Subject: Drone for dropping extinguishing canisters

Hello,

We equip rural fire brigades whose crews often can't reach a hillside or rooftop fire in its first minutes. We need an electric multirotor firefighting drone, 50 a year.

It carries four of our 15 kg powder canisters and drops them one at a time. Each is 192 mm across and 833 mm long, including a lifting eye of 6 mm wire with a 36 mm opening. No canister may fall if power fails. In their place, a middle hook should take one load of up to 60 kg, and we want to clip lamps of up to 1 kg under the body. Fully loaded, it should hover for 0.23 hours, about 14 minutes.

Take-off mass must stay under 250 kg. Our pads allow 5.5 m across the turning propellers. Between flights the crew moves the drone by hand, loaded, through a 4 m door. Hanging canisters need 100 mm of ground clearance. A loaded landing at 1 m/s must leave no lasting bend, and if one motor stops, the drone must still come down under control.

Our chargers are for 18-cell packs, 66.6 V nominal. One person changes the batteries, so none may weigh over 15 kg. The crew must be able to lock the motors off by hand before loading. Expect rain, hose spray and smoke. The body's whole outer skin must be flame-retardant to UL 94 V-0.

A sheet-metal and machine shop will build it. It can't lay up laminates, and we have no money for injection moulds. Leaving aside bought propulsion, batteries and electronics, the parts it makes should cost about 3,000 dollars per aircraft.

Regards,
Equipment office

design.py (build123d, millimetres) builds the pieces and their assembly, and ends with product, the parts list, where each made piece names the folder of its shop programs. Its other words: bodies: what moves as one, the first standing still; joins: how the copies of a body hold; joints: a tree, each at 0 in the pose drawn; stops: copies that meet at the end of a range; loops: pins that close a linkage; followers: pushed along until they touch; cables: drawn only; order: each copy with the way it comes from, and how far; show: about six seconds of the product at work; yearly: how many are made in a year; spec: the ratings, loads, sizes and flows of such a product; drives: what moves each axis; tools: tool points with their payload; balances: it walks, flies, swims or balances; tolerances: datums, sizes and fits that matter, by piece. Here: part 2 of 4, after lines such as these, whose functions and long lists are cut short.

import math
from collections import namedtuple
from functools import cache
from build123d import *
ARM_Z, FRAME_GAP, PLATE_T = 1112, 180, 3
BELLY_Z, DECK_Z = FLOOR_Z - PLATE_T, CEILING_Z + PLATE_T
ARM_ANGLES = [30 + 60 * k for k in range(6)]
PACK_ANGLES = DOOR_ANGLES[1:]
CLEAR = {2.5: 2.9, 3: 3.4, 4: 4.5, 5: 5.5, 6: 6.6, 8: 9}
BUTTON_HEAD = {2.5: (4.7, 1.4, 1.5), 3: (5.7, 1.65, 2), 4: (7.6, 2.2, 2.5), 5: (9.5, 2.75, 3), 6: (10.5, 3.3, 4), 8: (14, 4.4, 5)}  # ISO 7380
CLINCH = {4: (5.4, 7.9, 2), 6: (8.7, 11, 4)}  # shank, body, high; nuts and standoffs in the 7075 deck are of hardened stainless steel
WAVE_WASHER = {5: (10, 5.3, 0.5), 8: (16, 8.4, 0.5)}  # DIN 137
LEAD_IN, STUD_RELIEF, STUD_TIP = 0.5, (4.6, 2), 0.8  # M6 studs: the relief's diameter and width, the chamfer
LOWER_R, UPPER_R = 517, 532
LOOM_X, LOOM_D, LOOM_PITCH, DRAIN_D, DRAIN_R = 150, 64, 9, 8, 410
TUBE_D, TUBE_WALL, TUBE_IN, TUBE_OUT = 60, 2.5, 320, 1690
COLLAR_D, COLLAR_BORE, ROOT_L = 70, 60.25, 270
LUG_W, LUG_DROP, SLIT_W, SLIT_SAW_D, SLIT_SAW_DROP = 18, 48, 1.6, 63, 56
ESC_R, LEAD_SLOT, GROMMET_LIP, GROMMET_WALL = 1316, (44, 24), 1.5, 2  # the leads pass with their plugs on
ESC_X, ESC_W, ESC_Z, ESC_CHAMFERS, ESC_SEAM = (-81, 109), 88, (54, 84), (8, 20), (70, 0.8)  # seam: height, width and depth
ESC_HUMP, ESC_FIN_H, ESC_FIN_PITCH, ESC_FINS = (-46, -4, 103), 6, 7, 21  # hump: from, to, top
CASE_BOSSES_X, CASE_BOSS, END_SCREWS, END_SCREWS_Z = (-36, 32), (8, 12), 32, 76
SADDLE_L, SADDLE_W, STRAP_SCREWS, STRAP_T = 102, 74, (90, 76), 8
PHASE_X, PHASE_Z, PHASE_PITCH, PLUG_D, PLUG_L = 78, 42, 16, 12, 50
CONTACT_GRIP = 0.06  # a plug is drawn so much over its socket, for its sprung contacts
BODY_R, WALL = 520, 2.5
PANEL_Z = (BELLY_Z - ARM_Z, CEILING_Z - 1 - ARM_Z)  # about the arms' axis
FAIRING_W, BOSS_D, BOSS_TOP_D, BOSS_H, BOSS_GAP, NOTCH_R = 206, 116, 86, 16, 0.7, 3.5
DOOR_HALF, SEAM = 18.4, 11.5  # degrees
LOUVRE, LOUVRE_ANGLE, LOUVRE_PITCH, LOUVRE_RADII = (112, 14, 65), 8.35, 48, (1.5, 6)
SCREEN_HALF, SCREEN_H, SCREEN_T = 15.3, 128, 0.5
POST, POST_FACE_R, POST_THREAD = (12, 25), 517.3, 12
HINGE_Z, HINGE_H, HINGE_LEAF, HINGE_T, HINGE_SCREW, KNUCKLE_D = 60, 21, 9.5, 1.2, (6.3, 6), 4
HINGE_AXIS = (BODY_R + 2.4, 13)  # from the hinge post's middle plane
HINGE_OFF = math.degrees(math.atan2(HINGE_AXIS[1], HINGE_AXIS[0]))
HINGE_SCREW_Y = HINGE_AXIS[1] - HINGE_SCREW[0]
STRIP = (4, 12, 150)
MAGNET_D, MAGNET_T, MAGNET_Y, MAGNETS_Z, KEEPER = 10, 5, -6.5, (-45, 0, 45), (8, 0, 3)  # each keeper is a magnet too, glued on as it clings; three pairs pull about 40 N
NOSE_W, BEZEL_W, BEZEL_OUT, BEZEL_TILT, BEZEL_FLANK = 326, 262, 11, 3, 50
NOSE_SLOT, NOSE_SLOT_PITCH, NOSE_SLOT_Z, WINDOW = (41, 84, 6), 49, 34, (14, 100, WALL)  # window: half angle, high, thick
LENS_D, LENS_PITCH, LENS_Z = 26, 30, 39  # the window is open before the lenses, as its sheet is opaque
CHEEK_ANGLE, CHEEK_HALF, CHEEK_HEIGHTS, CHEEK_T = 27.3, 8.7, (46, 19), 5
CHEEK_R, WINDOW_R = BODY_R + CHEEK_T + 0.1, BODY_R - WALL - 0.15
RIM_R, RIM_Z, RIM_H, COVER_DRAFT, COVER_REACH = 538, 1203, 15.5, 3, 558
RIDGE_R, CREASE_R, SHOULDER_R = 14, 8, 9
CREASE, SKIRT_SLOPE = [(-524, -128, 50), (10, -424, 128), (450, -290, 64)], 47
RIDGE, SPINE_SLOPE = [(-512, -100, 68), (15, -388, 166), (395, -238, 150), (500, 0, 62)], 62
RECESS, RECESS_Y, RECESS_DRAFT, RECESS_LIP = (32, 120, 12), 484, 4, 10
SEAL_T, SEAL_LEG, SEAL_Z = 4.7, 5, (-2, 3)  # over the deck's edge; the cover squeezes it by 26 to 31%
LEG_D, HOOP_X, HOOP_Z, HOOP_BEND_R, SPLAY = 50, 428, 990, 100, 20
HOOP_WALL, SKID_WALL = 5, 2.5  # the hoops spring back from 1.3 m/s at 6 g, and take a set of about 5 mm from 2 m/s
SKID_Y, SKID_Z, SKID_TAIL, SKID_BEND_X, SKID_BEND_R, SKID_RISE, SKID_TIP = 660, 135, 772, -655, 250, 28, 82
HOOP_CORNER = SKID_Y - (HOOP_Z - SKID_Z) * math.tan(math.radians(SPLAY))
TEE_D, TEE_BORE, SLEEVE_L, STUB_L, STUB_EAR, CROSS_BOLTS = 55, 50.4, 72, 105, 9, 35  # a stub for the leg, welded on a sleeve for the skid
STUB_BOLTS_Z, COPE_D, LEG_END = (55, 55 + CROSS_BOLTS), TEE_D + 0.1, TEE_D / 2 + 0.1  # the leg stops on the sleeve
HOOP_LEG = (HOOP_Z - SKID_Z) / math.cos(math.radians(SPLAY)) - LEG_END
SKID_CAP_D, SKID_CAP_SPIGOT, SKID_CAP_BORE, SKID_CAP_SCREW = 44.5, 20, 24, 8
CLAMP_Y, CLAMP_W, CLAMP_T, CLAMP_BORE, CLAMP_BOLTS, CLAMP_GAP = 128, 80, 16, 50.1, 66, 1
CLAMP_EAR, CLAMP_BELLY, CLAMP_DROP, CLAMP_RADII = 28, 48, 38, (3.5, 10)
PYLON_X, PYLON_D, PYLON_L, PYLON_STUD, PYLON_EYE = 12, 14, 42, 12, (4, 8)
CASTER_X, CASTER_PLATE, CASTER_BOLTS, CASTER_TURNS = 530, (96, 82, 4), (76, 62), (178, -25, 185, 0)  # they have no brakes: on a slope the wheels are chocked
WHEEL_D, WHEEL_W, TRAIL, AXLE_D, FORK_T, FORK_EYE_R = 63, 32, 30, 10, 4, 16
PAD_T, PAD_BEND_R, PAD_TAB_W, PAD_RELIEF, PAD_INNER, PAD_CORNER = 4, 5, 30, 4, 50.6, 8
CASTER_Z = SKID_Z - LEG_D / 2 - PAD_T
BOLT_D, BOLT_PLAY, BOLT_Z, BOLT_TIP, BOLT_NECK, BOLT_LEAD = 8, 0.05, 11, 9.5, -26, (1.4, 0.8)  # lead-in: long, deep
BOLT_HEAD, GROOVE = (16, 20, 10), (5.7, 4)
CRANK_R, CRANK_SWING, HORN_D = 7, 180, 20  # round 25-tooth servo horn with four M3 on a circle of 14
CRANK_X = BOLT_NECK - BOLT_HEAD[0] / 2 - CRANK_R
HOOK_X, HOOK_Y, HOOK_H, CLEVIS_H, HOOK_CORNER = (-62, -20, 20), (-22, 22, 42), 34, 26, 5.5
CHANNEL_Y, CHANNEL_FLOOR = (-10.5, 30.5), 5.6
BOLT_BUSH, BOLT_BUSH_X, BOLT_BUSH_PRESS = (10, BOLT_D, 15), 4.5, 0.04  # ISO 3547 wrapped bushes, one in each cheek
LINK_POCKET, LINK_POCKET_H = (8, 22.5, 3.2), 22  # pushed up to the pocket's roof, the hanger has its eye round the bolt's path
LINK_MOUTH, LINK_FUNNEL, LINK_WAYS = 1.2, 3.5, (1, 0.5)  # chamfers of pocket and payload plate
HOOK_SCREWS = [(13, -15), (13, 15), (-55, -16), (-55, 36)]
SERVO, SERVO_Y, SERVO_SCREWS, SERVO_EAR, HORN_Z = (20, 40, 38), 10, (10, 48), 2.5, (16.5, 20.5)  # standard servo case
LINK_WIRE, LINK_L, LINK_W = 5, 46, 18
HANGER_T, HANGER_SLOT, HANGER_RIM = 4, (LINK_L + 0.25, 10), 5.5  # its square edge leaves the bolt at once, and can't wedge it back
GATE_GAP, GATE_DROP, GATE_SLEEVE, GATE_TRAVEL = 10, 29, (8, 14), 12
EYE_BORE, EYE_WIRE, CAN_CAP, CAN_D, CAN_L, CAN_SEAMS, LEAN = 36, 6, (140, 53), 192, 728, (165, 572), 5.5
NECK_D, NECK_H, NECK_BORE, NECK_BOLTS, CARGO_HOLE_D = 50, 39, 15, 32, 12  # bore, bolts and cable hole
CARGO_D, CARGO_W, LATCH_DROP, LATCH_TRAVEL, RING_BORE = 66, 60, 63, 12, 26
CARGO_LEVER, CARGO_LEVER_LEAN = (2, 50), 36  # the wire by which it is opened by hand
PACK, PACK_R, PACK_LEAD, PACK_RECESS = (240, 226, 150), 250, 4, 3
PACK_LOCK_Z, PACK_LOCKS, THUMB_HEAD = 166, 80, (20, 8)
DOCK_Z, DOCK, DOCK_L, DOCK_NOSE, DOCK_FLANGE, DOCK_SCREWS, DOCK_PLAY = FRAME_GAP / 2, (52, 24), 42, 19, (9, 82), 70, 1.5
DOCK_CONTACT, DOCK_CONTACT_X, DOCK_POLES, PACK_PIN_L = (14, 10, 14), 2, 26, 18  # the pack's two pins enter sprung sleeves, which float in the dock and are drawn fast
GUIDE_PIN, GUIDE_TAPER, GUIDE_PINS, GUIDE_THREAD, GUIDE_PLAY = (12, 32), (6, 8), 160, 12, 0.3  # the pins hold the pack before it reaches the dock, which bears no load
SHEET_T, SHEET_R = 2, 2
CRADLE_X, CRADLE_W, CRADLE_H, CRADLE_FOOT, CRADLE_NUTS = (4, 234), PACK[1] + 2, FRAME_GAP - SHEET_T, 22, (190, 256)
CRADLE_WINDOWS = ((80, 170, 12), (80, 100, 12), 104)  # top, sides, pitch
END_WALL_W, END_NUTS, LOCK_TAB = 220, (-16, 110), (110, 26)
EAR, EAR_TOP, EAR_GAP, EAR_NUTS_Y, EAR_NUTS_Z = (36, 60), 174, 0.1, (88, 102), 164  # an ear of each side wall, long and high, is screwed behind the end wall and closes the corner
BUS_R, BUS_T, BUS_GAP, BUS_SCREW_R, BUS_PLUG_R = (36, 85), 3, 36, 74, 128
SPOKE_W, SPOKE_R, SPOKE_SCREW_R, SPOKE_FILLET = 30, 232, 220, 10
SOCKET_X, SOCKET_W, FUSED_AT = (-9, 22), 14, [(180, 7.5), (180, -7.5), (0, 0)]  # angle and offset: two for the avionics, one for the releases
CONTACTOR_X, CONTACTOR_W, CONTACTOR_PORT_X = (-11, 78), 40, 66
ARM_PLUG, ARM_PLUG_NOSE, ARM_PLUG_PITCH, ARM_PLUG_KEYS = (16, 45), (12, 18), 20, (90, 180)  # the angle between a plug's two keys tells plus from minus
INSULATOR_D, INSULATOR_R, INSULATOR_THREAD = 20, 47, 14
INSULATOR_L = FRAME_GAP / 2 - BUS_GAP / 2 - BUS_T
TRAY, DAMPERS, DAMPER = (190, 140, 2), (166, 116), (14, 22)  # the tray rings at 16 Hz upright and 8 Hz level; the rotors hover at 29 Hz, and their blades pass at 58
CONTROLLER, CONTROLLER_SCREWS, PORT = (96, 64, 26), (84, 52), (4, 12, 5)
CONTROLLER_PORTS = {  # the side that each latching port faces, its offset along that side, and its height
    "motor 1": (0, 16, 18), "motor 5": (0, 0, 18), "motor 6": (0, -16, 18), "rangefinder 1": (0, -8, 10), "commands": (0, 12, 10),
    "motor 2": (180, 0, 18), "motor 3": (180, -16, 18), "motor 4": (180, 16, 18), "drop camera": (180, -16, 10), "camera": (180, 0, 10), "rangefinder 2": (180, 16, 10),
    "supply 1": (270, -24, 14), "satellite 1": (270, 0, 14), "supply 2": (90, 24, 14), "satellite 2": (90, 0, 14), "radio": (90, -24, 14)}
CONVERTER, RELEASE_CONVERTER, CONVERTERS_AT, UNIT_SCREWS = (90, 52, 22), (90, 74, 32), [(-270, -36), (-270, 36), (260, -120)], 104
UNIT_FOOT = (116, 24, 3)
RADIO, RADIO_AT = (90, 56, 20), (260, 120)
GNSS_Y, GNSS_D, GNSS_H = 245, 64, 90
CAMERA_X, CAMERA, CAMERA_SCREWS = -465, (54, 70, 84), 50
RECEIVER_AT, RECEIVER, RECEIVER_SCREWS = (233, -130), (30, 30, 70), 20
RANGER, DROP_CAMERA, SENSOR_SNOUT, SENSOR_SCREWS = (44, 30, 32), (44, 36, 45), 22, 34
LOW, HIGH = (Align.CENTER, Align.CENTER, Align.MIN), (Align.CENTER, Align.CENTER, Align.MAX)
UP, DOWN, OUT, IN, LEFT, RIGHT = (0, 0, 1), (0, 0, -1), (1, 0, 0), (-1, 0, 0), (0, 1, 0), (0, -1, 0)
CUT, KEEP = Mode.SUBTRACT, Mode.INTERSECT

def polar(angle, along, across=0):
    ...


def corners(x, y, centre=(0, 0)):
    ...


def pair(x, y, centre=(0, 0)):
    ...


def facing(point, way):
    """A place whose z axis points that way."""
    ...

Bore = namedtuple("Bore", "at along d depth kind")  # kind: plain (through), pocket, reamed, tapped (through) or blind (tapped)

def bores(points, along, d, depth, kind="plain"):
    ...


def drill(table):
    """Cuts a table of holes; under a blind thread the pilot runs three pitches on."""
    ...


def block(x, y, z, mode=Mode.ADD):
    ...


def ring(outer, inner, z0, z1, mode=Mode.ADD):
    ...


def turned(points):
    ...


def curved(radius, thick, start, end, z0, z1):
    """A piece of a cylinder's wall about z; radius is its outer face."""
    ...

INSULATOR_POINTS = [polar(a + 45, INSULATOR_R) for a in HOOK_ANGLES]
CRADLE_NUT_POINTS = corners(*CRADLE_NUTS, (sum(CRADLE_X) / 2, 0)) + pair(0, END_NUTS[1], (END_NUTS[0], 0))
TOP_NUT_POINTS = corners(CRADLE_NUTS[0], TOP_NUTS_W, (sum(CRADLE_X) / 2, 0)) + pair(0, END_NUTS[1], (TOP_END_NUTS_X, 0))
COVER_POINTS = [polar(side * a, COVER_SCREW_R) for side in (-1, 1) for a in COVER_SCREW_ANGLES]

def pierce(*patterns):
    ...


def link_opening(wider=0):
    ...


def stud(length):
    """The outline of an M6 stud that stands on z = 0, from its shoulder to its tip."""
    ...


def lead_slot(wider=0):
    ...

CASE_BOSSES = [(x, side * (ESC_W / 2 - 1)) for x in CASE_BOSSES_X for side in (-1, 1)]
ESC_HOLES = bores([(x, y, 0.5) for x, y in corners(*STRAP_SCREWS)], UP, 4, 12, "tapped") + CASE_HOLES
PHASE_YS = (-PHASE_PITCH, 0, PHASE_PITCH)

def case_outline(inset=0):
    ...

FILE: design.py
def make_speed_controller():
    (low, high), (seam, groove), (back, front, top) = ESC_Z, ESC_SEAM, ESC_HUMP
    with BuildPart() as esc:
        extrude(Pos(0, 0, low) * case_outline(), high + ESC_FIN_H - low)
        chamfer(esc.faces().sort_by(Axis.Z)[-1].edges(), ESC_FIN_H - 1)
        extrude(Pos(0, 0, seam) * (case_outline() - case_outline(groove)), groove, mode=CUT)
        with Locations((0, 0, high)), GridLocations(ESC_FIN_PITCH, 0, ESC_FINS, 1):
            Box(ESC_FIN_PITCH / 2, ESC_W, 2 * ESC_FIN_H, align=LOW, mode=CUT)
        with BuildSketch(Plane.YZ.offset(back)):
            with Locations((0, high - 1)):
                Trapezoid(ESC_W - 2, top + 1 - high, 75, align=(Align.CENTER, Align.MIN))
        extrude(amount=front - back)
        with BuildSketch(Plane.XZ):
            Polygon((ESC_X[0] + ESC_CHAMFERS[0], low), (-SADDLE_L / 2, 32), (-SADDLE_L / 2, low), align=None)
        extrude(amount=SADDLE_W / 2, both=True)
        block((0, PHASE_X), (-2 * PHASE_PITCH + 4, 2 * PHASE_PITCH - 4), (32, low))
        block((-SADDLE_L / 2, SADDLE_L / 2), (-SADDLE_W / 2, SADDLE_W / 2), (0.5, low))
        with Locations((0, 0, 8)), GridLocations(10, SADDLE_W, 8, 2):
            Box(5, 9, low - 14, align=LOW, mode=CUT)
        with Locations(*[(x, y, 0.5) for x, y in corners(*STRAP_SCREWS)]):
            Cylinder(5.5, low, align=LOW)
        with Locations(*[(x, y, low) for x, y in CASE_BOSSES]):
            Cylinder(CASE_BOSS[0] / 2 - 0.5, top, align=LOW, mode=CUT)
            Cylinder(CASE_BOSS[0] / 2, CASE_BOSS[1], align=LOW)
        Cylinder(TUBE_D / 2, 2 * SADDLE_L, rotation=(0, 90, 0), mode=CUT)
        extrude(lead_slot(2 * GROMMET_LIP), low, mode=CUT)
        drill(ESC_HOLES + bores([(PHASE_X, y, PHASE_Z) for y in PHASE_YS], IN, 6, 12))
    return esc.part


def make_controller_strap():
    with BuildPart() as strap:
        Cylinder(TUBE_D / 2 + 3, SADDLE_L, rotation=(0, 90, 0))
        with GridLocations(STRAP_SCREWS[0] - 12, 0, 2, 1):
            Cylinder(TUBE_D / 2 + 6, 12, rotation=(0, 90, 0))
        with GridLocations(STRAP_SCREWS[0], 0, 2, 1):
            Box(12, STRAP_SCREWS[1] + 11, 2 * STRAP_T)
        split(bisect_by=Plane.XY.offset(-0.5), keep=Keep.BOTTOM)
        Cylinder(TUBE_D / 2, SADDLE_L, rotation=(0, 90, 0), mode=CUT)
        heads = [(x, y, -STRAP_T) for x, y in corners(*STRAP_SCREWS)]
        drill(bores(heads, UP, CLEAR[4], STRAP_T) + bores(heads, DOWN, 8, TUBE_D / 2))
    return strap.part


@cache
def make_phase_plug():
    with BuildPart() as plug:
        turned([(0, -12), (2.5, -12), (3 + CONTACT_GRIP / 2, -11), (3 + CONTACT_GRIP / 2, 0), (PLUG_D / 2, 0), (PLUG_D / 2, PLUG_L - 14), (4.5, PLUG_L - 10), (4.5, PLUG_L), (0, PLUG_L)])
    return plug.part


# ================================================================ Shell
def facet(a, b, slope, inset, side):
    """The plane through the line from a to b that falls outward at slope, on either side of the aircraft."""
    a, along = Vector(a), Vector(b) - Vector(a)
    fall = Vector(along.Y, -along.X, 0).normalized() - Vector(0, 0, math.tan(math.radians(slope)))
    normal = fall.cross(along).normalized()
    origin = a - normal * inset
    return Plane((origin.X, side * origin.Y, origin.Z), z_dir=(normal.X, side * normal.Y, normal.Z))


def roof(a, b, inset):
    normal = Vector(a[2] - b[2], 0, b[0] - a[0]).normalized()
    return Plane(Vector(a) - normal * inset, z_dir=normal)


def cover_blank(z0, z1):
    block((-COVER_REACH, COVER_REACH), (-2 * COVER_REACH, 2 * COVER_REACH), (z0, z1))


def inland(edges):
    """Edges that don't lie on the sides of the blank."""
    return [e for e in edges if abs(e.center().X) < COVER_REACH - 1 and abs(e.center().Y) < 2 * COVER_REACH - 1]


def cover_hull(line, slope, inset):
    """Two flanks on each side and a roof, all through the points of line."""
    spans = list(zip(line, line[1:]))
    with BuildPart() as hull:
        cover_blank(0, 200)
        for a, b in spans[:2]:
            for side in (1, -1):
                split(bisect_by=facet(a, b, slope, inset, side), keep=Keep.BOTTOM)
        for a, b in spans:
            split(bisect_by=roof(a, b, inset), keep=Keep.BOTTOM)
        fillet([e for e in inland(hull.edges()) if e.center().Z > 1], RIDGE_R - inset)
    return hull.part


@cache
def cover_body(inset):
    """Skirt and spine stand on the rim's flat; a drafted round wall bounds all three."""
    spine, lean = cover_hull(RIDGE, SPINE_SLOPE, inset), math.tan(math.radians(COVER_DRAFT))
    with BuildPart() as body:
        add(cover_hull(CREASE, SKIRT_SLOPE, inset))
        with BuildSketch(Plane.XY.offset(-1)):
            with GridLocations(0, 2 * RECESS_Y + RECESS[1], 1, 2):
                RectangleRounded(RECESS[0] + 2 * inset, RECESS[1] + 2 * inset, RECESS[2] + inset)
        recess = extrude(amount=100, taper=-RECESS_DRAFT, mode=CUT)
        fillet([e for e in body.edges() if e.center().Z > 1 and sum(f.distance_to(e.center()) < 0.01 for f in recess.faces()) == 1], RECESS_LIP - inset)
        cover_blank(-20, RIM_H - inset)
        fillet(inland(body.edges().filter_by(Plane.XY).filter_by_position(Axis.Z, RIM_H - inset - 0.01, RIM_H - inset + 0.01)), CREASE_R + inset)
        skirt = body.part
        add(spine)
        fillet(inland(new_edges(skirt, spine, combined=body.part)), CREASE_R + inset)
        with Locations((0, 0, -20)):
            Cone(RIM_R - inset + 20 * lean, RIM_R - inset - 200 * lean, 220, rotation=(0, 0, 45), align=LOW, mode=KEEP)
        wall = body.faces().filter_by(GeomType.CONE).sort_by(SortBy.AREA)[-1]
        fillet([e for e in wall.edges() if e.bounding_box().min.Z > 0], SHOULDER_R - inset)
    return body.part


COVER_HOLES = bores([(x, y, RIM_H) for x, y in COVER_POINTS], DOWN, CLEAR[6], WALL + 2)


def make_cover():
    with BuildPart() as cover:
        add(cover_body(0))
        add(cover_body(WALL), mode=CUT)
        split(bisect_by=Plane.XY, keep=Keep.TOP)
        drill(COVER_HOLES)
    return cover.part


def make_cover_seal():
    with BuildPart() as seal:
        inner, outer, (low, high) = UPPER_R - SEAL_LEG, UPPER_R + SEAL_T, SEAL_Z
        turned([(inner, 0), (UPPER_R, 0), (UPPER_R, low), (outer, low), (outer, high), (inner, high)])
    return seal.part


# Fairing and nose lie as on their forming tools: z points out of the body, y up.
def wall_segment(inset, width, height):
    with BuildSketch(Plane.XZ) as segment:
        with Locations((0, -BODY_R)):
            Circle(BODY_R - inset)
        with Locations((0, -20)):
            Rectangle(width, 60, mode=KEEP)
    extrude(segment.sketch, height / 2, both=True)


def fairing_body(inset):
    slope = math.atan2(BOSS_H, (BOSS_D - BOSS_TOP_D) / 2)
    top, below = BOSS_TOP_D / 2 - inset * math.tan(slope / 2), 12
    with BuildPart() as body:
        wall_segment(inset, FAIRING_W + 30, FRAME_GAP + 40)
        with Locations((0, 0, -below)):
            Cone(top + (BOSS_H - inset + below) / math.tan(slope), top, BOSS_H - inset + below, align=LOW)
        fillet(body.edges().sort_by(Axis.Z)[-1], 6 - inset)
    return body.part


def keyhole():
    with BuildSketch() as hole:
        Circle(COLLAR_D / 2 + BOSS_GAP)
        Rectangle(LUG_W + 2 * BOSS_GAP + 1, LUG_DROP + BOSS_GAP + 1, align=(Align.CENTER, Align.MAX))
        fillet(hole.vertices().group_by(Axis.Y)[0], NOTCH_R)
    return hole.sketch


def on_wall(angle, across, z):
    """A hole's mouth and direction in a panel's own axes, given from the radius at that angle."""
    out, side = polar(angle, BODY_R + 1, across)
    return (side, z, out - BODY_R), (-polar(angle, 1)[1], 0, -polar(angle, 1)[0])


HINGE_SCREWS_Z = [side * HINGE_Z + dz for side in (-1, 1) for dz in (-HINGE_SCREW[1], HINGE_SCREW[1])]
FAIRING_HOLES = [Bore(*on_wall(SEAM - HINGE_OFF, HINGE_SCREW_Y, z), CLEAR[3], WALL + 2, "plain") for z in HINGE_SCREWS_Z]


def make_fairing():
    with BuildPart() as fairing:
        add(fairing_body(0))
        add(fairing_body(WALL), mode=CUT)
        block((-FAIRING_W / 2, FAIRING_W / 2), PANEL_Z, (-40, 40), KEEP)
        extrude(keyhole(), 40, both=True, mode=CUT)
        drill(FAIRING_HOLES)
    return fairing.part


BEZEL_PLACE = Pos(0, 0, BEZEL_OUT) * Rot(BEZEL_TILT, 0, 0)


def nose_body(inset):
    flank = math.radians(BEZEL_FLANK)
    with BuildSketch() as bezel:
        with Locations((0, -BODY_R)):
            Circle(BODY_R - inset)
        Polygon(*[(side * (BEZEL_W / 2 - inset / math.sin(flank) - (z + 17) / math.tan(flank)), z) for side, z in ((-1, -45), (1, -45), (1, 5), (-1, 5))], align=None, mode=KEEP)
        fillet(bezel.vertices().group_by(Axis.Y)[-1], 10 - inset)
    with BuildPart() as body:
        wall_segment(inset, NOSE_W + 30, FRAME_GAP + 40)
        extrude(BEZEL_PLACE * (Plane.XZ * bezel.sketch), FRAME_GAP / 2 + 15, both=True)
    return body.part


def nose_slots():
    with BuildSketch() as slots:
        with Locations((0, NOSE_SLOT_Z)), GridLocations(NOSE_SLOT_PITCH, 0, 5, 1):
            RectangleRounded(*NOSE_SLOT)
    return slots.sketch


def make_nose():
    with BuildPart() as nose:
        add(nose_body(0))
        add(nose_body(WALL), mode=CUT)
        block((-NOSE_W / 2, NOSE_W / 2), PANEL_Z, (-40, 40), KEEP)
        extrude(nose_slots(), 40, both=True, mode=CUT)
    return nose.part


def lens_opening():
    with BuildSketch() as opening:
        with Locations((0, LENS_Z - NOSE_SLOT_Z)):
            SlotCenterToCenter(LENS_PITCH, LENS_D + 6, rotation=90)
    return opening.sketch


def make_nose_window():
    half, high, thick = WINDOW
    with BuildPart() as window:
        curved(WINDOW_R, thick, -half, half, -high / 2, high / 2)
        extrude(Plane.YZ * lens_opening(), 2 * BODY_R, dir=OUT, mode=CUT)
    return window.part


def cheek_outline():
    """In the flat: from the nose's edge, where it is highest, back along the fairing."""
    length, (front, back) = math.radians(2 * CHEEK_HALF) * (CHEEK_R - CHEEK_T / 2), CHEEK_HEIGHTS
    with BuildSketch() as outline:
        with BuildLine():
            Polyline((0, front), (0, 0), (length, 0), (length, back))
            RadiusArc((length, back), (0, front), 4 * length)
        make_face()
    return outline.sketch


@cache
def make_left_cheek():
    with BuildPart() as cheek:
        curved(CHEEK_R, CHEEK_T, -CHEEK_HALF, CHEEK_HALF, 0, CHEEK_HEIGHTS[0] + 1)
        outline = cheek_outline()
        extrude(Plane.YZ * (Pos(-outline.bounding_box().size.X / 2, 0) * outline), 2 * BODY_R, dir=OUT, mode=KEEP)
    return cheek.part


def make_right_cheek():
    with BuildPart() as cheek:
        add(make_left_cheek())
        mirror(about=Plane.XZ, mode=Mode.REPLACE)
    return cheek.part


def louvre():
    with BuildSketch() as slot:
        Trapezoid(*LOUVRE)
        fillet(slot.vertices().group_by(Axis.Y)[-1], LOUVRE_RADII[1])
        fillet(slot.vertices().group_by(Axis.Y)[0], LOUVRE_RADII[0])
    return slot.sketch


LEAF_ANGLE = SEAM + HINGE_OFF - 30  # of the hinges' moving leaves, from the door's middle
LOUVRES = [(side * LOUVRE_ANGLE, row * LOUVRE_PITCH) for side in (-1, 1) for row in (-1, 0, 1)]


def make_door():
    with BuildPart() as door:
        curved(BODY_R, WALL, -DOOR_HALF, DOOR_HALF, *PANEL_Z)
        for angle, z in LOUVRES:
            extrude(Rot(0, 0, angle) * (Plane.YZ * (Pos(0, z) * louvre())), 2 * BODY_R, mode=CUT)
        drill(bores([(*polar(LEAF_ANGLE, BODY_R + 1, -HINGE_SCREW_Y), z) for z in HINGE_SCREWS_Z], (*polar(LEAF_ANGLE, -1), 0), CLEAR[2.5], WALL + 2))
    return door.part


def make_vent_screen():
    with BuildPart() as screen:
        curved(BODY_R - WALL - 0.05, SCREEN_T, -SCREEN_HALF, SCREEN_HALF, -SCREEN_H / 2, SCREEN_H / 2)
    return screen.part


STRIP_HOLES = bores([(0, 0, z) for z in HINGE_SCREWS_Z], IN, 2.5, STRIP[0], "tapped")


def make_hinge_strip():
    with BuildPart() as strip:
        Box(*STRIP, align=(Align.MAX, Align.CENTER, Align.CENTER))
        drill(STRIP_HOLES)
    return strip.part


POST_HOLES = [
    *[Bore((-POST[0] / 2, 0, z * FRAME_GAP / 2), (0, 0, -z), 5, POST_THREAD, "blind") for z in (1, -1)],
    *bores([(0, HINGE_SCREW_Y, z) for z in HINGE_SCREWS_Z], IN, 2.5, 7, "blind"),
    *bores([(0, MAGNET_Y, z) for z in MAGNETS_Z], IN, MAGNET_D + 0.1, MAGNET_T + KEEPER[2], "pocket")]


def make_shell_post():
    with BuildPart() as post:
        Box(*POST, FRAME_GAP, align=(Align.MAX, Align.CENTER, Align.CENTER))
        drill(POST_HOLES)
    return post.part


def hinge_leaf(side, knuckles):
    """About the pin; the leaf lies toward side along y."""
    face = BODY_R - HINGE_AXIS[0]
    with BuildPart() as leaf:
        block((face, face + HINGE_T), sorted((side * 2.2, side * HINGE_LEAF)), (-HINGE_H / 2, HINGE_H / 2))
        for z in knuckles:
            ring(KNUCKLE_D, 0, *z)
            block((face, face + HINGE_T), sorted((side * 0.5, side * 2.2)), z)
        drill(bores([(face, side * HINGE_SCREW[0], z) for z in (-HINGE_SCREW[1], HINGE_SCREW[1])], OUT, 2.7, HINGE_T))
    return leaf.part


def make_fixed_leaf():
    with BuildPart() as leaf:
        add(hinge_leaf(-1, [(-HINGE_H / 2, -3.55), (3.55, HINGE_H / 2)]))
        Cylinder(1, HINGE_H)
    return leaf.part


def make_moving_leaf():
    with BuildPart() as leaf:
        add(hinge_leaf(1, [(-3.5, 3.5)]))
        Cylinder(1.04, HINGE_H, mode=CUT)
    return leaf.part


# ================================================================ Landing gear
def bent_tube(path, wall):
    with BuildPart() as tube:
        with BuildSketch(Plane(path @ 0, z_dir=path % 0)):
            Circle(LEG_D / 2)
            Circle(LEG_D / 2 - wall, mode=CUT)
        sweep(path=path)
    return tube.part


HOOP_HOLES = [Bore((-LEG_D / 2, side * (HOOP_CORNER + out), -drop), OUT, CLEAR[5], LEG_D, "plain")
              for side in (-1, 1) for drop, out in (polar(SPLAY, HOOP_LEG + LEG_END - z) for z in STUB_BOLTS_Z)]


def make_leg_hoop():
    drop, out = polar(SPLAY, HOOP_LEG)
    with BuildLine(Plane.YZ) as path:
        FilletPolyline((-HOOP_CORNER - out, -drop), (-HOOP_CORNER, 0), (HOOP_CORNER, 0), (HOOP_CORNER + out, -drop), radius=HOOP_BEND_R)
    with BuildPart() as hoop:
        add(bent_tube(path.wire(), HOOP_WALL))
        drill(HOOP_HOLES)
    return hoop.part


SKID_TIP_PLACE = Pos(SKID_BEND_X, 0, SKID_BEND_R) * Rot(0, SKID_RISE, 0) * Pos(-SKID_TIP, 0, -SKID_BEND_R)
SKID_ENDS = [SKID_TIP_PLACE * Rot(0, -90, 0), Pos(SKID_TAIL, 0, 0) * Rot(0, 90, 0)]
SKID_BOLTS_X = [x + dx for x in (-HOOP_X, HOOP_X) for dx in (-CROSS_BOLTS / 2, CROSS_BOLTS / 2)]
SKID_HOLES = [
    *bores([(x, -LEG_D / 2, 0) for x in SKID_BOLTS_X], LEFT, CLEAR[5], LEG_D), *bores([(x, -LEG_D / 2, 0) for x in (-CASTER_X, CASTER_X)], LEFT, CLEAR[6], LEG_D),
    *[Bore(tuple((end * Pos(0, side * LEG_D / 2, -SKID_CAP_SCREW)).position), (0, -side, 0), CLEAR[4], 2 * SKID_WALL, "plain") for end in SKID_ENDS for side in (-1, 1)]]


def make_skid():
    with BuildLine() as path:
        straight = Line((SKID_TAIL, 0, 0), (SKID_BEND_X, 0, 0))
        bend = TangentArc(straight @ 1, (SKID_TIP_PLACE * Pos(SKID_TIP, 0, 0)).position, tangent=IN)
        Line(bend @ 1, SKID_TIP_PLACE.position)
    with BuildPart() as skid:
        add(bent_tube(path.wire(), SKID_WALL))
        drill(SKID_HOLES)
    return skid.part


def cross_holes(heights):
    """Each wall of a tee's tube is drilled from its own side."""
    return [Bore((side * TEE_D / 2, 0, z), (-side, 0, 0), CLEAR[5], TEE_D - TEE_BORE, "plain") for side in (-1, 1) for z in heights]


STUB_HOLES, SLEEVE_HOLES = cross_holes(STUB_BOLTS_Z), cross_holes((-CROSS_BOLTS / 2, CROSS_BOLTS / 2))


def make_leg_stub():
    with BuildPart() as stub:
        ring(TEE_D, TEE_BORE, STUB_EAR, STUB_L)
        chamfer(stub.faces().sort_by(Axis.Z)[-1].inner_wires()[0].edges(), 2 * LEAD_IN)
        Cylinder(COPE_D / 2, 2 * TEE_D, rotation=(0, 90, 0), mode=CUT)
        drill(STUB_HOLES)
    return stub.part


def make_skid_sleeve():
    with BuildPart() as sleeve:
        ring(TEE_D, TEE_BORE, -SLEEVE_L / 2, SLEEVE_L / 2)
        chamfer(sleeve.edges().filter_by(GeomType.CIRCLE).group_by(SortBy.RADIUS)[0], 2 * LEAD_IN)
        drill(SLEEVE_HOLES)
    return sleeve.part


SKID_CAP_HOLES = [Bore((0, side * SKID_CAP_D / 2, -SKID_CAP_SCREW), (0, -side, 0), 4, (SKID_CAP_D - SKID_CAP_BORE) / 2 + 1, "tapped") for side in (1, -1)]
SKID_CAP_BAND = 4

def make_skid_cap():
    with BuildPart() as cap:
        with BuildSketch(Plane.XZ):
            with BuildLine():
                line = Polyline((0, SKID_CAP_BAND + LEG_D / 2), (0, 0), (SKID_CAP_BORE / 2, 0), (SKID_CAP_BORE / 2, -SKID_CAP_SPIGOT), (SKID_CAP_D / 2 - 1, -SKID_CAP_SPIGOT),
                                (SKID_CAP_D / 2, 1 - SKID_CAP_SPIGOT), (SKID_CAP_D / 2, 0), (LEG_D / 2, 0), (LEG_D / 2, SKID_CAP_BAND))
                RadiusArc(line @ 1, line @ 0, -LEG_D / 2)
            make_face()
        revolve(axis=Axis.Z)
        drill(SKID_CAP_HOLES)
    return cap.part


PAD_ROOT, PAD_BOLT_Y, PAD_BOLT_Z = PAD_INNER / 2 - PAD_BEND_R, PAD_INNER / 2 + PAD_T, PAD_T + LEG_D / 2


def pad_base():
    with BuildSketch() as base:
        RectangleRounded(*CASTER_PLATE[:2], PAD_CORNER)
        with GridLocations(0, 2 * PAD_ROOT + CASTER_PLATE[1], 1, 2):
            Rectangle(PAD_TAB_W + 2 * PAD_RELIEF, CASTER_PLATE[1], mode=CUT)
        with GridLocations(PAD_TAB_W + PAD_RELIEF, 2 * PAD_ROOT, 2, 2):
            SlotCenterToCenter(PAD_RELIEF, PAD_RELIEF, rotation=90, mode=CUT)
        pierce((CLEAR[6], corners(*CASTER_BOLTS)))
    return base.sketch


def make_caster_pad():
    with BuildPart() as pad:
        with BuildSketch(Plane.YZ):
            RectangleRounded(2 * PAD_BOLT_Y, 2 * LEG_D, PAD_BEND_R + PAD_T, align=(Align.CENTER, Align.MIN))
            with Locations((0, PAD_T)):
                RectangleRounded(PAD_INNER, 2 * LEG_D, PAD_BEND_R, align=(Align.CENTER, Align.MIN), mode=CUT)
        extrude(amount=PAD_TAB_W, both=True)
        with BuildSketch(Plane.XZ):
            SlotCenterToCenter(2 * PAD_BOLT_Z, PAD_TAB_W, rotation=90)
            pierce((CLEAR[6], [(0, PAD_BOLT_Z)]))
        extrude(amount=LEG_D, both=True, mode=KEEP)
        extrude(pad_base(), PAD_T)
    return pad.part


AXLE_Z = WHEEL_D / 2 - CASTER_Z


def make_caster_plate():
    with BuildPart() as plate:
        with BuildSketch():
            RectangleRounded(*CASTER_PLATE[:2], PAD_CORNER)
            pierce((CLEAR[6], corners(*CASTER_BOLTS)))
        extrude(amount=-CASTER_PLATE[2])
        turned([(0, -3), (30, -3), (30, -8), (27, -10), (6, -10), (6, -18), (11, -18), (11, -21), (0, -21)])
    return plate.part


def make_caster_fork():
    with BuildPart() as fork:
        with BuildSketch(Plane.XZ):
            Polygon((-24, -17), (TRAIL - 13, AXLE_Z - 9), (TRAIL + 15, AXLE_Z + 3), (24, -17), align=None)
            with Locations((TRAIL, AXLE_Z)):
                Circle(FORK_EYE_R)
                Circle(AXLE_D / 2, mode=CUT)
        extrude(amount=WHEEL_W / 2 + 1 + FORK_T, both=True)
        Box(200, WHEEL_W + 2, 200, mode=CUT)
        turned([(6.05, -10.05), (28, -10.05), (31, -13), (31, -17.95), (6.05, -17.95)])
    return fork.part


def make_caster_axle():
    reach = WHEEL_W / 2 + 1 + FORK_T
    with BuildPart() as axle:
        Cylinder(AXLE_D / 2, 2 * reach)
        with Locations((0, 0, -reach - 2), (0, 0, reach + 2)):
            Cylinder(7.5, 4)
        fillet([axle.edges().sort_by(Axis.Z)[end] for end in (0, -1)], 2.5)
    return axle.part


def make_caster_wheel():
    with BuildPart() as wheel:
        Cylinder(WHEEL_D / 2, WHEEL_W)
        fillet(wheel.edges().filter_by(GeomType.CIRCLE), 6)
        for z in (-WHEEL_W / 2, WHEEL_W / 2 - 3):
            ring(46, 18, z, z + 3, CUT)
        ring(16, 0, -WHEEL_W / 2 - 0.8, WHEEL_W / 2 + 0.8)
        Hole(AXLE_D / 2 + 0.05)
    return wheel.part


CLAMP_TOP = BELLY_Z - HOOP_Z
HOOP_SADDLE_HOLES = bores([(x, CLAMP_TOP, 0) for x, _ in pair(CLAMP_BOLTS, 0)], RIGHT, 6, CLAMP_TOP, "tapped")
HOOP_CAP_HOLES = [*bores([(x, 0, 0) for x, _ in pair(CLAMP_BOLTS, 0)], RIGHT, CLEAR[6], CLAMP_EAR), Bore((PYLON_X, -CLAMP_DROP, 0), LEFT, 6, 19, "tapped")]


def hoop_saddle_outline():
    with BuildSketch() as outline:
        with Locations((0, CLAMP_GAP / 2)):
            Rectangle(CLAMP_W, CLAMP_TOP - CLAMP_GAP / 2, align=(Align.CENTER, Align.MIN))
        Circle(CLAMP_BORE / 2, mode=CUT)
    return outline.sketch


def hoop_cap_outline():
    with BuildSketch() as outline:
        with Locations((0, -CLAMP_GAP / 2)):
            Rectangle(CLAMP_W, CLAMP_EAR - CLAMP_GAP / 2, align=(Align.CENTER, Align.MAX))
            Rectangle(CLAMP_BELLY, CLAMP_DROP - CLAMP_GAP / 2, align=(Align.CENTER, Align.MAX))
        fillet([v for v in outline.vertices() if abs(abs(v.X) - CLAMP_BELLY / 2) + abs(v.Y + CLAMP_EAR) < 0.01], CLAMP_RADII[0])
        fillet(outline.vertices().group_by(Axis.Y)[0], CLAMP_RADII[1] / 2)
        Circle(CLAMP_BORE / 2, mode=CUT)
    return outline.sketch


def make_hoop_saddle():
    with BuildPart() as saddle:
        extrude(hoop_saddle_outline(), CLAMP_T / 2, both=True)
        drill(HOOP_SADDLE_HOLES)
    return saddle.part


def make_hoop_cap():
    with BuildPart() as cap:
        extrude(hoop_cap_outline(), CLAMP_T / 2, both=True)
        drill(HOOP_CAP_HOLES)
    return cap.part


PYLON_HOLES = bores([(-PYLON_D / 2, 0, PYLON_EYE[1] - PYLON_L)], OUT, PYLON_EYE[0], PYLON_D)  # for an accessory's lock pin


def make_pylon():
    r = PYLON_D / 2
    with BuildPart() as pylon:
        turned([(0, -PYLON_L), (r - LEAD_IN, -PYLON_L), (r, LEAD_IN - PYLON_L), (r, -LEAD_IN), (r - LEAD_IN, 0), *stud(PYLON_STUD)])
        drill(PYLON_HOLES)
    return pylon.part


# ================================================================ Releases and payload
SERVO_POINTS = corners(*SERVO_SCREWS, (CRANK_X, SERVO_Y))
RELEASE_HOLES = [
    *bores([(x, y, HOOK_H) for x, y in SERVO_POINTS], DOWN, 3, 8, "blind"), *bores([(x, y, 0) for x, y in HOOK_SCREWS], UP, 5, 10, "blind"),
    Bore((HOOK_X[2], 0, BOLT_Z), IN, BOLT_BUSH[0], HOOK_X[2] - HOOK_X[1] + 1, "reamed")]


def release_outline():
    with BuildSketch() as outline:
        Polygon((HOOK_X[0], HOOK_Y[0]), (HOOK_X[2], HOOK_Y[0]), (HOOK_X[2], HOOK_Y[1]), (HOOK_X[1], HOOK_Y[1]), (HOOK_X[1], HOOK_Y[2]), (HOOK_X[0], HOOK_Y[2]), align=None)
        fillet(outline.vertices(), HOOK_CORNER)
    return outline.sketch


def release_channel():
    with BuildSketch() as channel:
        Polygon((HOOK_X[0] - 15, CHANNEL_Y[0]), (HOOK_X[1], CHANNEL_Y[0]), (HOOK_X[1], HOOK_Y[1] - 8), (HOOK_X[1] - 8, CHANNEL_Y[1]), (HOOK_X[0] - 15, CHANNEL_Y[1]), align=None)
        fillet(channel.vertices(), HOOK_CORNER)
    return channel.sketch


def make_release_body():
    with BuildPart() as body:
        extrude(release_outline(), HOOK_H)
        block((HOOK_X[1] - 8, HOOK_X[2]), (HOOK_Y[0], HOOK_Y[2]), (CLEVIS_H, HOOK_H), CUT)
        extrude(Pos(0, 0, CHANNEL_FLOOR) * release_channel(), HOOK_H, mode=CUT)
        extrude(link_opening(), LINK_POCKET_H, mode=CUT)
        chamfer(body.faces().sort_by(Axis.Z)[0].inner_wires()[0].edges(), LINK_MOUTH)
        drill(RELEASE_HOLES)
    return body.part


BOLT_L = BOLT_TIP - BOLT_NECK


def make_release_bolt():
    """Along z from the head's shoulder; the crank pin's groove faces +y."""
    r, (long, across, thick) = (BOLT_D - BOLT_PLAY) / 2, BOLT_HEAD
    with BuildPart() as bolt:
        turned([(0, -long), (across / 2, -long), (across / 2, 0), (r, 0), (r, BOLT_L - BOLT_LEAD[0]), (r - BOLT_LEAD[1], BOLT_L), (0, BOLT_L)])
        block((-across, across), (-thick / 2, thick / 2), (-long, BOLT_L), KEEP)
        with Locations((0, thick / 2, -long / 2)):
            Box(2 * across, 2 * GROOVE[1], GROOVE[0], mode=CUT)
    return bolt.part


def make_servo_case():
    """About its shaft; the ears lie on z = 0."""
    with BuildPart() as case:
        with BuildSketch(Plane.XY.offset(-10)):
            with Locations((0, SERVO_Y)):
                RectangleRounded(*SERVO[:2], 2)
        extrude(amount=SERVO[2])
        with BuildSketch():
            with Locations((0, SERVO_Y)):
                RectangleRounded(SERVO[0] - 1, SERVO_SCREWS[1] + 7, 2)
            pierce((CLEAR[3], corners(*SERVO_SCREWS, (0, SERVO_Y))))
        extrude(amount=SERVO_EAR)
        ring(6.1, 0, -10, -4, CUT)
    return case.part


HORN_HOLES = bores([(*polar(90 * k, CRANK_R), HORN_Z[0] - HOOK_H) for k in range(4)], UP, 3, HORN_Z[1] - HORN_Z[0], "tapped")


def make_servo_crank():
    with BuildPart() as crank:
        ring(HORN_D, 0, HORN_Z[0] - HOOK_H, HORN_Z[1] - HOOK_H)
        ring(6, 0, HORN_Z[1] - HOOK_H, -4.05)
        drill(HORN_HOLES)
    return crank.part


def make_hanger():
    """A flat link; it hangs from the origin, toward -y."""
    with BuildPart() as hanger:
        with BuildSketch():
            with Locations((0, -HANGER_SLOT[0] / 2)):
                SlotOverall(*[size + 2 * HANGER_RIM for size in HANGER_SLOT], rotation=90)
                SlotOverall(*HANGER_SLOT, rotation=90, mode=CUT)
        extrude(amount=HANGER_T)
    return hanger.part


GATE_X = (LINK_W + LINK_WIRE) / 2


def make_quick_link():
    """Hangs from the origin, in the plane y = 0."""
    with BuildSketch(Plane.XZ) as line:
        with Locations((0, -LINK_L / 2)):
            SlotOverall(LINK_L + LINK_WIRE, LINK_W + LINK_WIRE, rotation=90)
    path = line.sketch.wire()
    with BuildPart() as link:
        with BuildSketch(Plane(path @ 0, z_dir=path % 0)):
            Circle(LINK_WIRE / 2)
        sweep(path=path)
        with Locations((GATE_X, 0, -GATE_DROP)):
            Box(2 * LINK_WIRE, 2 * LINK_WIRE, GATE_GAP, mode=CUT)
    return link.part


CAN_TOP = -EYE_BORE - 1.5 * EYE_WIRE - 4  # the canister is drawn about the middle of its eye's top wire


def make_canister_eye():
    with BuildPart() as eye:
        with Locations((0, 0, -(EYE_BORE + EYE_WIRE) / 2)):
            Torus((EYE_BORE + EYE_WIRE) / 2, EYE_WIRE / 2, rotation=(0, 90, 0))
        turned([(0, CAN_TOP - 16), (5, CAN_TOP - 16), (5, CAN_TOP), (11, CAN_TOP), (7, CAN_TOP + 8), (0, CAN_TOP + 8)])
    return eye.part


def make_canister_cap():
    with BuildPart() as cap:
        ring(CAN_CAP[0], 0, CAN_TOP - CAN_CAP[1], CAN_TOP)
        fillet(cap.edges().sort_by(Axis.Z)[-1], 3)
        ring(10, 0, CAN_TOP - 16, CAN_TOP, CUT)
        ring(CAN_CAP[0] - 16, 0, CAN_TOP - CAN_CAP[1], CAN_TOP - 24, CUT)
    return cap.part


def make_canister():
    top = CAN_TOP - CAN_CAP[1]
    with BuildPart() as can:
        ring(CAN_D, 0, top - CAN_L + CAN_D / 2, top)
        fillet(can.edges().sort_by(Axis.Z)[-1], 6)
        with Locations((0, 0, top - CAN_L + CAN_D / 2)):
            Sphere(CAN_D / 2, arc_size2=0, align=HIGH)
        ring(CAN_CAP[0] - 16, 0, top, CAN_TOP - 24)
        for seam in CAN_SEAMS:
            ring(CAN_D + 2, CAN_D - 2, top - seam - 2, top - seam, CUT)
    return can.part


NECK_HOLES = bores([(x, y, NECK_H) for x, y in pair(NECK_BOLTS, 0)], DOWN, CLEAR[6], NECK_H)
CARGO_HOLES = bores([(x, y, 0) for x, y in pair(NECK_BOLTS, 0)], DOWN, 6, 16, "tapped")


def make_cargo_neck():
    with BuildPart() as neck:
        ring(NECK_D, NECK_BORE, 0, NECK_H)
        chamfer(neck.edges().filter_by(GeomType.CIRCLE).group_by(SortBy.RADIUS)[-1], LEAD_IN)
        drill(NECK_HOLES)
    return neck.part


def make_cargo_release():
    with BuildPart() as case:
        with BuildSketch(Plane.XZ):
            with Locations((0, -CARGO_D / 2 - 1)):
                Circle(CARGO_D / 2)
            with Locations((0, -LATCH_DROP + 1)):
                RectangleRounded(82, 20, 5)
        extrude(amount=CARGO_W / 2, both=True)
        with Locations((0, 0, -CARGO_D / 2 + 4)):
            Cylinder(18, CARGO_W + 5, rotation=(90, 0, 0))
        ring(NECK_D, 0, -16, 0)
        with Locations(Pos(-38, 0, 6 - LATCH_DROP) * Rot(0, -CARGO_LEVER_LEAN, 0)):
            Cylinder(CARGO_LEVER[0] / 2, CARGO_LEVER[1], align=LOW)
        block((-20, 20), (-4, 4), (-2 * LATCH_DROP, 12 - LATCH_DROP), CUT)
        drill(CARGO_HOLES + bores([(0, 8.05, -LATCH_DROP)], RIGHT, BOLT_D, 24.1 + LATCH_TRAVEL) + bores([(0, 0, 0)], DOWN, 8, 6))
    return case.part


def make_cargo_ring():
    with BuildPart() as hanger:
        Torus((RING_BORE + LINK_WIRE) / 2, LINK_WIRE / 2)
    return hanger.part


# ================================================================ Supply and avionics
STOP_X = -1  # inner face of the cradle's end wall
EAR_X, EAR_Z, EAR_YS = STOP_X - SHEET_T - EAR_GAP, EAR_TOP - EAR[1] / 2, [side * y for side in (-1, 1) for y in EAR_NUTS_Y]  # the ears' inner face, middle and nuts
LOCK_YS, GUIDE_YS, POLE_YS = ((-pitch / 2, pitch / 2) for pitch in (PACK_LOCKS, GUIDE_PINS, DOCK_POLES))


def strip_of_sheet(plane, points, width):
    """A bent strip; points lie on the middle of the sheet."""
    with BuildLine() as middle:
        FilletPolyline(*points, radius=SHEET_R + SHEET_T / 2)
    with BuildSketch(plane) as section:
        with BuildLine():
            sides = [middle.wire().offset_2d(SHEET_T / 2, side=side, closed=False) for side in (Side.LEFT, Side.RIGHT)]
            add(sides)
            for end in (points[0], points[-1]):
                Line(*[side.vertices().sort_by_distance(end)[0] for side in sides])
        make_face()
    extrude(section.sketch, width / 2, both=True)


def make_battery_cradle():
    t, middle = SHEET_T / 2, sum(CRADLE_X) / 2
    side, top, foot = CRADLE_W / 2 + t, CRADLE_H + t, CRADLE_W / 2 + SHEET_T + CRADLE_FOOT
    with BuildPart() as cradle:
        strip_of_sheet(Plane.YZ.offset(middle), [(-foot, t), (-side, t), (-side, top), (side, top), (side, t), (foot, t)], CRADLE_X[1] - CRADLE_X[0])
        strip_of_sheet(Plane.XZ, [(CRADLE_X[0] + 1, top), (STOP_X - t, top), (STOP_X - t, t), (STOP_X - SHEET_T - CRADLE_FOOT, t)], END_WALL_W)
        strip_of_sheet(Plane.XZ, [(CRADLE_X[1] - 1, top), (PACK[0] - t, top), (PACK[0] - t, CRADLE_H - LOCK_TAB[1])], LOCK_TAB[0])
        for hand in (-1, 1):
            strip_of_sheet(Plane.XY.offset(EAR_Z), [(CRADLE_X[0] + 1, hand * side), (EAR_X - t, hand * side), (EAR_X - t, hand * (CRADLE_W / 2 - EAR[0]))], EAR[1])
        for plane, z, window in ((Plane.XY, 0, CRADLE_WINDOWS[0]), (Plane.XZ, CRADLE_H / 2, CRADLE_WINDOWS[1])):
            with BuildSketch(plane):
                with Locations(*pair(CRADLE_WINDOWS[2], 0, (middle, z))):
                    RectangleRounded(*window)
            extrude(amount=CRADLE_W, both=True, mode=CUT)
        block((STOP_X - 5, STOP_X + 1), (-DOCK[0] / 2 - 0.5, DOCK[0] / 2 + 0.5), (DOCK_Z - DOCK[1] / 2 - 0.5, DOCK_Z + DOCK[1] / 2 + 0.5), CUT)
        drill(bores([(x, y, 0) for x, y in CRADLE_NUT_POINTS], UP, CLINCH[4][0], SHEET_T) + bores([(PACK[0], y, PACK_LOCK_Z) for y in LOCK_YS], IN, CLINCH[6][0], SHEET_T))
        drill(bores([(STOP_X, y, DOCK_Z) for _, y in pair(0, DOCK_SCREWS)], IN, CLEAR[4], SHEET_T) + bores([(STOP_X, y, DOCK_Z) for y in GUIDE_YS], IN, CLEAR[5], SHEET_T))
        drill(bores([(x, y, CRADLE_H) for x, y in TOP_NUT_POINTS], UP, CLINCH[4][0], SHEET_T))
        drill(bores([(STOP_X, y, EAR_NUTS_Z) for y in EAR_YS], IN, CLEAR[4], SHEET_T) + bores([(EAR_X, y, EAR_NUTS_Z) for y in EAR_YS], IN, CLINCH[4][0], SHEET_T))
    return cradle.part


def make_guide_pin():
    (d, long), (tip, taper) = GUIDE_PIN, GUIDE_TAPER
    with BuildPart() as pin:
        turned([(0, 0), (d / 2 - LEAD_IN, 0), (d / 2, LEAD_IN), (d / 2, long - taper), (tip / 2, long), (0, long)])
        drill(bores([(0, 0, 0)], UP, 5, GUIDE_THREAD, "blind"))
    return pin.part


def make_battery_pack():
    long, wide, high = PACK
    with BuildPart() as pack:
        block((0, long), (-wide / 2, wide / 2), (0, high))
        fillet(pack.edges().filter_by(Axis.X), 6)
        chamfer(pack.faces().sort_by(Axis.X)[0].edges(), PACK_LEAD)
        block((long, long + 4), (-LOCK_TAB[0] / 2, LOCK_TAB[0] / 2), (high - 25, PACK_LOCK_Z + 10))
        with BuildSketch(Plane.XY.offset(high / 2 - 8)):
            with Locations((long, 0)):
                RectangleRounded(44, 120, 12)
                RectangleRounded(30, 100, 6, mode=CUT)
        extrude(amount=16)
        with Locations(facing((long, wide / 3, high - 30), OUT)):
            Cylinder(8, 2, align=LOW)
        with BuildSketch(Plane.YZ):
            with Locations((0, DOCK_Z)):
                Rectangle(DOCK[0] + 2 * DOCK_PLAY, DOCK[1] + 2 * DOCK_PLAY)
        extrude(amount=DOCK_NOSE, mode=CUT)
        with Locations(*[facing((DOCK_NOSE, y, DOCK_Z), IN) for y in POLE_YS]):
            Cylinder(DOCK_CONTACT[1] / 2, PACK_PIN_L, align=LOW)
        chamfer([e for e in pack.edges(Select.LAST) if e.center().X < DOCK_NOSE - PACK_PIN_L + 0.01], 2 * LEAD_IN)
        drill(bores([(0, y, DOCK_Z) for _, y in pair(0, DOCK_SCREWS)], OUT, 11, PACK_RECESS) + bores([(0, y, DOCK_Z) for y in GUIDE_YS], OUT, GUIDE_PIN[0] + 2 * GUIDE_PLAY, GUIDE_PIN[1]))
        drill(bores([(long, y, PACK_LOCK_Z) for y in LOCK_YS], OUT, CLEAR[6], 4))
    return pack.part


def make_thumb_screw():
    across, high = THUMB_HEAD
    with BuildPart() as screw:
        turned([(0, -12), (3 - STUD_TIP, -12), (3, STUD_TIP - 12), (3, 0), (6, 0), (6, 3), (across / 2, 3), (across / 2, 3 + high), (0, 3 + high)])
        with Locations((0, 0, 3)), PolarLocations(across / 2, 12):
            Cylinder(1, high, align=LOW, mode=CUT)
    return screw.part


def terminal_holes(d, depth, x=0):
    """Of a unit that is bolted between the two busbars."""
    return [Bore((x, 0, z * BUS_GAP / 2), (0, 0, -z), d, depth, "tapped") for z in (1, -1)]


DOCK_R = PACK_R + STOP_X - SHEET_T
DOCK_HOLES = bores([(0, y, 0) for _, y in pair(0, DOCK_SCREWS)], IN, 4, DOCK_FLANGE[0], "tapped") + terminal_holes(8, 14, SPOKE_SCREW_R - DOCK_R)
SOCKET_HOLES, CONTACTOR_HOLES = terminal_holes(5, 9), terminal_holes(8, 14)


def make_pack_dock():
    with BuildPart() as dock:
        block((-DOCK_L, DOCK_NOSE), (-DOCK[0] / 2, DOCK[0] / 2), (-DOCK[1] / 2, DOCK[1] / 2))
        chamfer(dock.faces().sort_by(Axis.X)[-1].edges(), 2)
        block((-DOCK_L, 0), (-SPOKE_W / 2, SPOKE_W / 2), (-BUS_GAP / 2, BUS_GAP / 2))
        block((-DOCK_FLANGE[0], 0), (-DOCK_FLANGE[1] / 2, DOCK_FLANGE[1] / 2), (-BUS_GAP / 2, BUS_GAP / 2))
        drill(DOCK_HOLES + bores([(DOCK_NOSE, y, 0) for y in POLE_YS], IN, DOCK_CONTACT[0], DOCK_NOSE - DOCK_CONTACT_X))
    return dock.part


FUSED_POINTS = [polar(a, BUS_SCREW_R, across) for a, across in FUSED_AT]
POWER_POINTS = [polar(a, BUS_SCREW_R) for a in ARM_ANGLES] + [polar(a, SPOKE_SCREW_R) for a in PACK_ANGLES]


def make_busbar():
    """A ring, with a spoke to each pack's dock."""
    with BuildPart() as bar:
        with BuildSketch() as outline:
            Circle(BUS_R[1])
            with Locations(*[Rot(0, 0, a) for a in PACK_ANGLES]):
                Rectangle(SPOKE_R, SPOKE_W, align=(Align.MIN, Align.CENTER))
            fillet([v for v in outline.vertices() if abs(v.Y) > 1], SPOKE_FILLET)
            pierce((2 * BUS_R[0], [(0, 0)]), (CLEAR[5], FUSED_POINTS + INSULATOR_POINTS), (CLEAR[8], POWER_POINTS))
        extrude(amount=BUS_T)
    return bar.part


def make_insulator():
    with BuildPart() as insulator:
        Cylinder(INSULATOR_D / 2, INSULATOR_L, align=LOW)
        chamfer(insulator.edges().filter_by(GeomType.CIRCLE), LEAD_IN)
        drill(bores([(0, 0, 0)], UP, 5, INSULATOR_THREAD, "blind") + bores([(0, 0, INSULATOR_L)], DOWN, 5, INSULATOR_THREAD, "blind"))
    return insulator.part


def plug_key(over):
    """The connector's keyed section: two corners are cut off."""
    with BuildSketch(Plane.YZ.offset(SOCKET_X[1])) as key:
        Rectangle(SOCKET_W - 4 + over, 18 + over)
        chamfer(key.vertices().group_by(Axis.Y)[-1], 3)
    return key.sketch


def make_bus_socket():
    with BuildPart() as socket:
        block(SOCKET_X, (-SOCKET_W / 2, SOCKET_W / 2), (-BUS_GAP / 2, BUS_GAP / 2))
        extrude(plug_key(0), 14, dir=IN, mode=CUT)
        drill(SOCKET_HOLES)
    return socket.part


def make_fused_plug():
    with BuildPart() as plug:
        block((SOCKET_X[1], BUS_PLUG_R - BUS_SCREW_R), (-SOCKET_W / 2, SOCKET_W / 2), (-11, 11))
        fillet(plug.edges().filter_by(Axis.X), 3)
        extrude(plug_key(CONTACT_GRIP), 13, dir=IN)
    return plug.part


ARM_SOCKETS = [Plane((CONTACTOR_X[1], side * ARM_PLUG_PITCH / 2, 0), x_dir=UP, z_dir=OUT).location for side in (1, -1)]  # plus, minus


def plug_nose(keys, over=0, key_play=0):
    with BuildSketch() as nose:
        Circle((ARM_PLUG_NOSE[0] + over) / 2)
        with Locations(Rot(0, 0, 0), Rot(0, 0, keys)):
            Rectangle(ARM_PLUG[0] / 2 - 0.8 + key_play, 2.5 + 2 * key_play, align=(Align.MIN, Align.CENTER))
    return nose.sketch


def make_arm_contactor():
    """About its terminals."""
    with BuildPart() as contactor:
        block(CONTACTOR_X, (-CONTACTOR_W / 2, CONTACTOR_W / 2), (-BUS_GAP / 2, BUS_GAP / 2))
        chamfer(contactor.edges().filter_by(Axis.Z).group_by(Axis.X)[0], 8)
        with Locations((sum(CONTACTOR_X) / 2, 0, 0)), GridLocations(6, CONTACTOR_W, 7, 2):
            Box(3, 10, BUS_GAP, mode=CUT)
        with Locations((CONTACTOR_PORT_X, 0, BUS_GAP / 2)):
            Box(PORT[2], PORT[1], PORT[0], align=HIGH, mode=CUT)
        for socket, keys in zip(ARM_SOCKETS, ARM_PLUG_KEYS):
            extrude(socket * plug_nose(keys, key_play=0.2), ARM_PLUG_NOSE[1] + 1, dir=IN, mode=CUT)
        drill(CONTACTOR_HOLES)
    return contactor.part


def make_arm_plug(keys):
    r, long = ARM_PLUG[0] / 2, ARM_PLUG[1]
    with BuildPart() as plug:
        turned([(0, 0), (r, 0), (r, long - 12), (r - 2, long), (0, long)])
        extrude(plug_nose(keys, CONTACT_GRIP), ARM_PLUG_NOSE[1], dir=DOWN)
    return plug.part


def make_terminal_cap(d):
    """Soft, and pushed over a live screw's head and washer."""
    washer, high = WAVE_WASHER[d][0], WAVE_WASHER[d][2] + BUTTON_HEAD[d][1] + 0.5
    with BuildPart() as cap:
        ring(washer + 2.4, 0, 0, high + 1.2)
        fillet(cap.edges().sort_by(Axis.Z)[-1], 1)
        ring(washer - 0.4, 0, 0, high, CUT)
    return cap.part


def make_avionics_tray():
    with BuildPart() as tray:
        with BuildSketch():
            RectangleRounded(*TRAY[:2], 12)
            pierce((CLEAR[4], corners(*DAMPERS)), (CLEAR[3], corners(*CONTROLLER_SCREWS)))
            with GridLocations(0, 100, 1, 2):
                SlotOverall(120, 20, mode=CUT)
        extrude(amount=TRAY[2])
    return tray.part


DAMPER_HOLES = [Bore((0, 0, 0), UP, 4, 6.5, "tapped"), Bore((0, 0, DAMPER[1]), DOWN, 4, 6.5, "tapped")]
CONTROLLER_HOLES = bores([(x, y, 0) for x, y in corners(*CONTROLLER_SCREWS)], UP, 3, 8, "tapped")
CAMERA_HOLES = bores([(x, y, 0) for x, y in pair(0, CAMERA_SCREWS)], DOWN, 4, 9, "tapped")
RECEIVER_HOLES = bores([(x, y, 0) for x, y in pair(0, RECEIVER_SCREWS)], DOWN, 3, 9, "tapped")
SENSOR_HOLES = bores([(x, y, 0) for x, y in pair(SENSOR_SCREWS, 0)], UP, 3, 9, "tapped")
PORT_PLACES = {name: Rot(0, 0, a) * Pos(CONTROLLER[a % 180 // 90] / 2 - PORT[0], across, z) for name, (a, across, z) in CONTROLLER_PORTS.items()}


def make_damper():
    with BuildPart() as damper:
        Cylinder(DAMPER[0] / 2, DAMPER[1], align=LOW)
        drill(DAMPER_HOLES)
    return damper.part


def cased_unit(size, fins=0):
    with BuildPart() as unit:
        Box(*size, align=LOW)
        fillet(unit.edges().filter_by(Axis.Z), 4)
        if fins:
            with Locations((0, 0, size[2])), GridLocations(0, 6, 1, fins):
                Box(size[0], 3, 6, align=HIGH, mode=CUT)
        else:
            chamfer(unit.faces().sort_by(Axis.Z)[-1].edges(), 2)
    return unit.part


def unit_foot():
    """Two ears, which are screwed down from above."""
    with BuildSketch() as foot:
        RectangleRounded(*UNIT_FOOT[:2], 5)
        pierce((CLEAR[4], pair(UNIT_SCREWS, 0)))
    extrude(foot.sketch, UNIT_FOOT[2])


def make_flight_controller():
    with BuildPart() as controller:
        add(cased_unit(CONTROLLER))
        with Locations(*PORT_PLACES.values()):
            Box(*PORT, align=(Align.MIN, Align.CENTER, Align.CENTER), mode=CUT)
        drill(CONTROLLER_HOLES)
    return controller.part


def make_converter(size):
    with BuildPart() as converter:
        add(cased_unit(size, size[1] // 7))
        unit_foot()
    return converter.part


def make_radio():
    with BuildPart() as radio:
        add(cased_unit(RADIO))
        unit_foot()
    return radio.part


def make_satellite_antenna():
    with BuildPart() as antenna:
        turned([(0, 0), (16, 0), (16, 11), (5, 14), (5, GNSS_H - 18), (GNSS_D / 2, GNSS_H - 16), (GNSS_D / 2, GNSS_H - 6), (GNSS_D / 2 - 8, GNSS_H), (0, GNSS_H)])
        unit_foot()
    return antenna.part


def make_camera():
    with BuildPart() as camera:
        Box(*CAMERA, align=HIGH)
        fillet(camera.edges().filter_by(Axis.X), 5)
        with Locations(*[facing((-CAMERA[0] / 2, 0, z), IN) for _, z in pair(0, LENS_PITCH, (0, LENS_Z - FRAME_GAP / 2))]):
            Cylinder(LENS_D / 2, 18, align=LOW)
        drill(CAMERA_HOLES)
    return camera.part


def make_belly_sensor(size, lenses):
    """It stands on the lower plate, and its snout looks down through it."""
    with BuildPart() as sensor:
        add(cased_unit(size))
        ring(SENSOR_SNOUT, 0, -PLATE_T, 0)
        with Locations((0, 0, -PLATE_T)), GridLocations(SENSOR_SNOUT / 2 - 1, 0, lenses, 1):
            Cylinder((SENSOR_SNOUT / 2 - 3) / lenses, 1, align=LOW, mode=CUT)
        drill(SENSOR_HOLES)
    return sensor.part


def make_stop_receiver():
    with BuildPart() as receiver:
        Box(*RECEIVER, align=HIGH)
        fillet(receiver.edges().filter_by(Axis.Z), 5)
        chamfer(receiver.faces().sort_by(Axis.Z)[0].edges(), 3)
        drill(RECEIVER_HOLES + bores([(0, 0, 0)], DOWN, DRAIN_D + 3, 4))
    return receiver.part
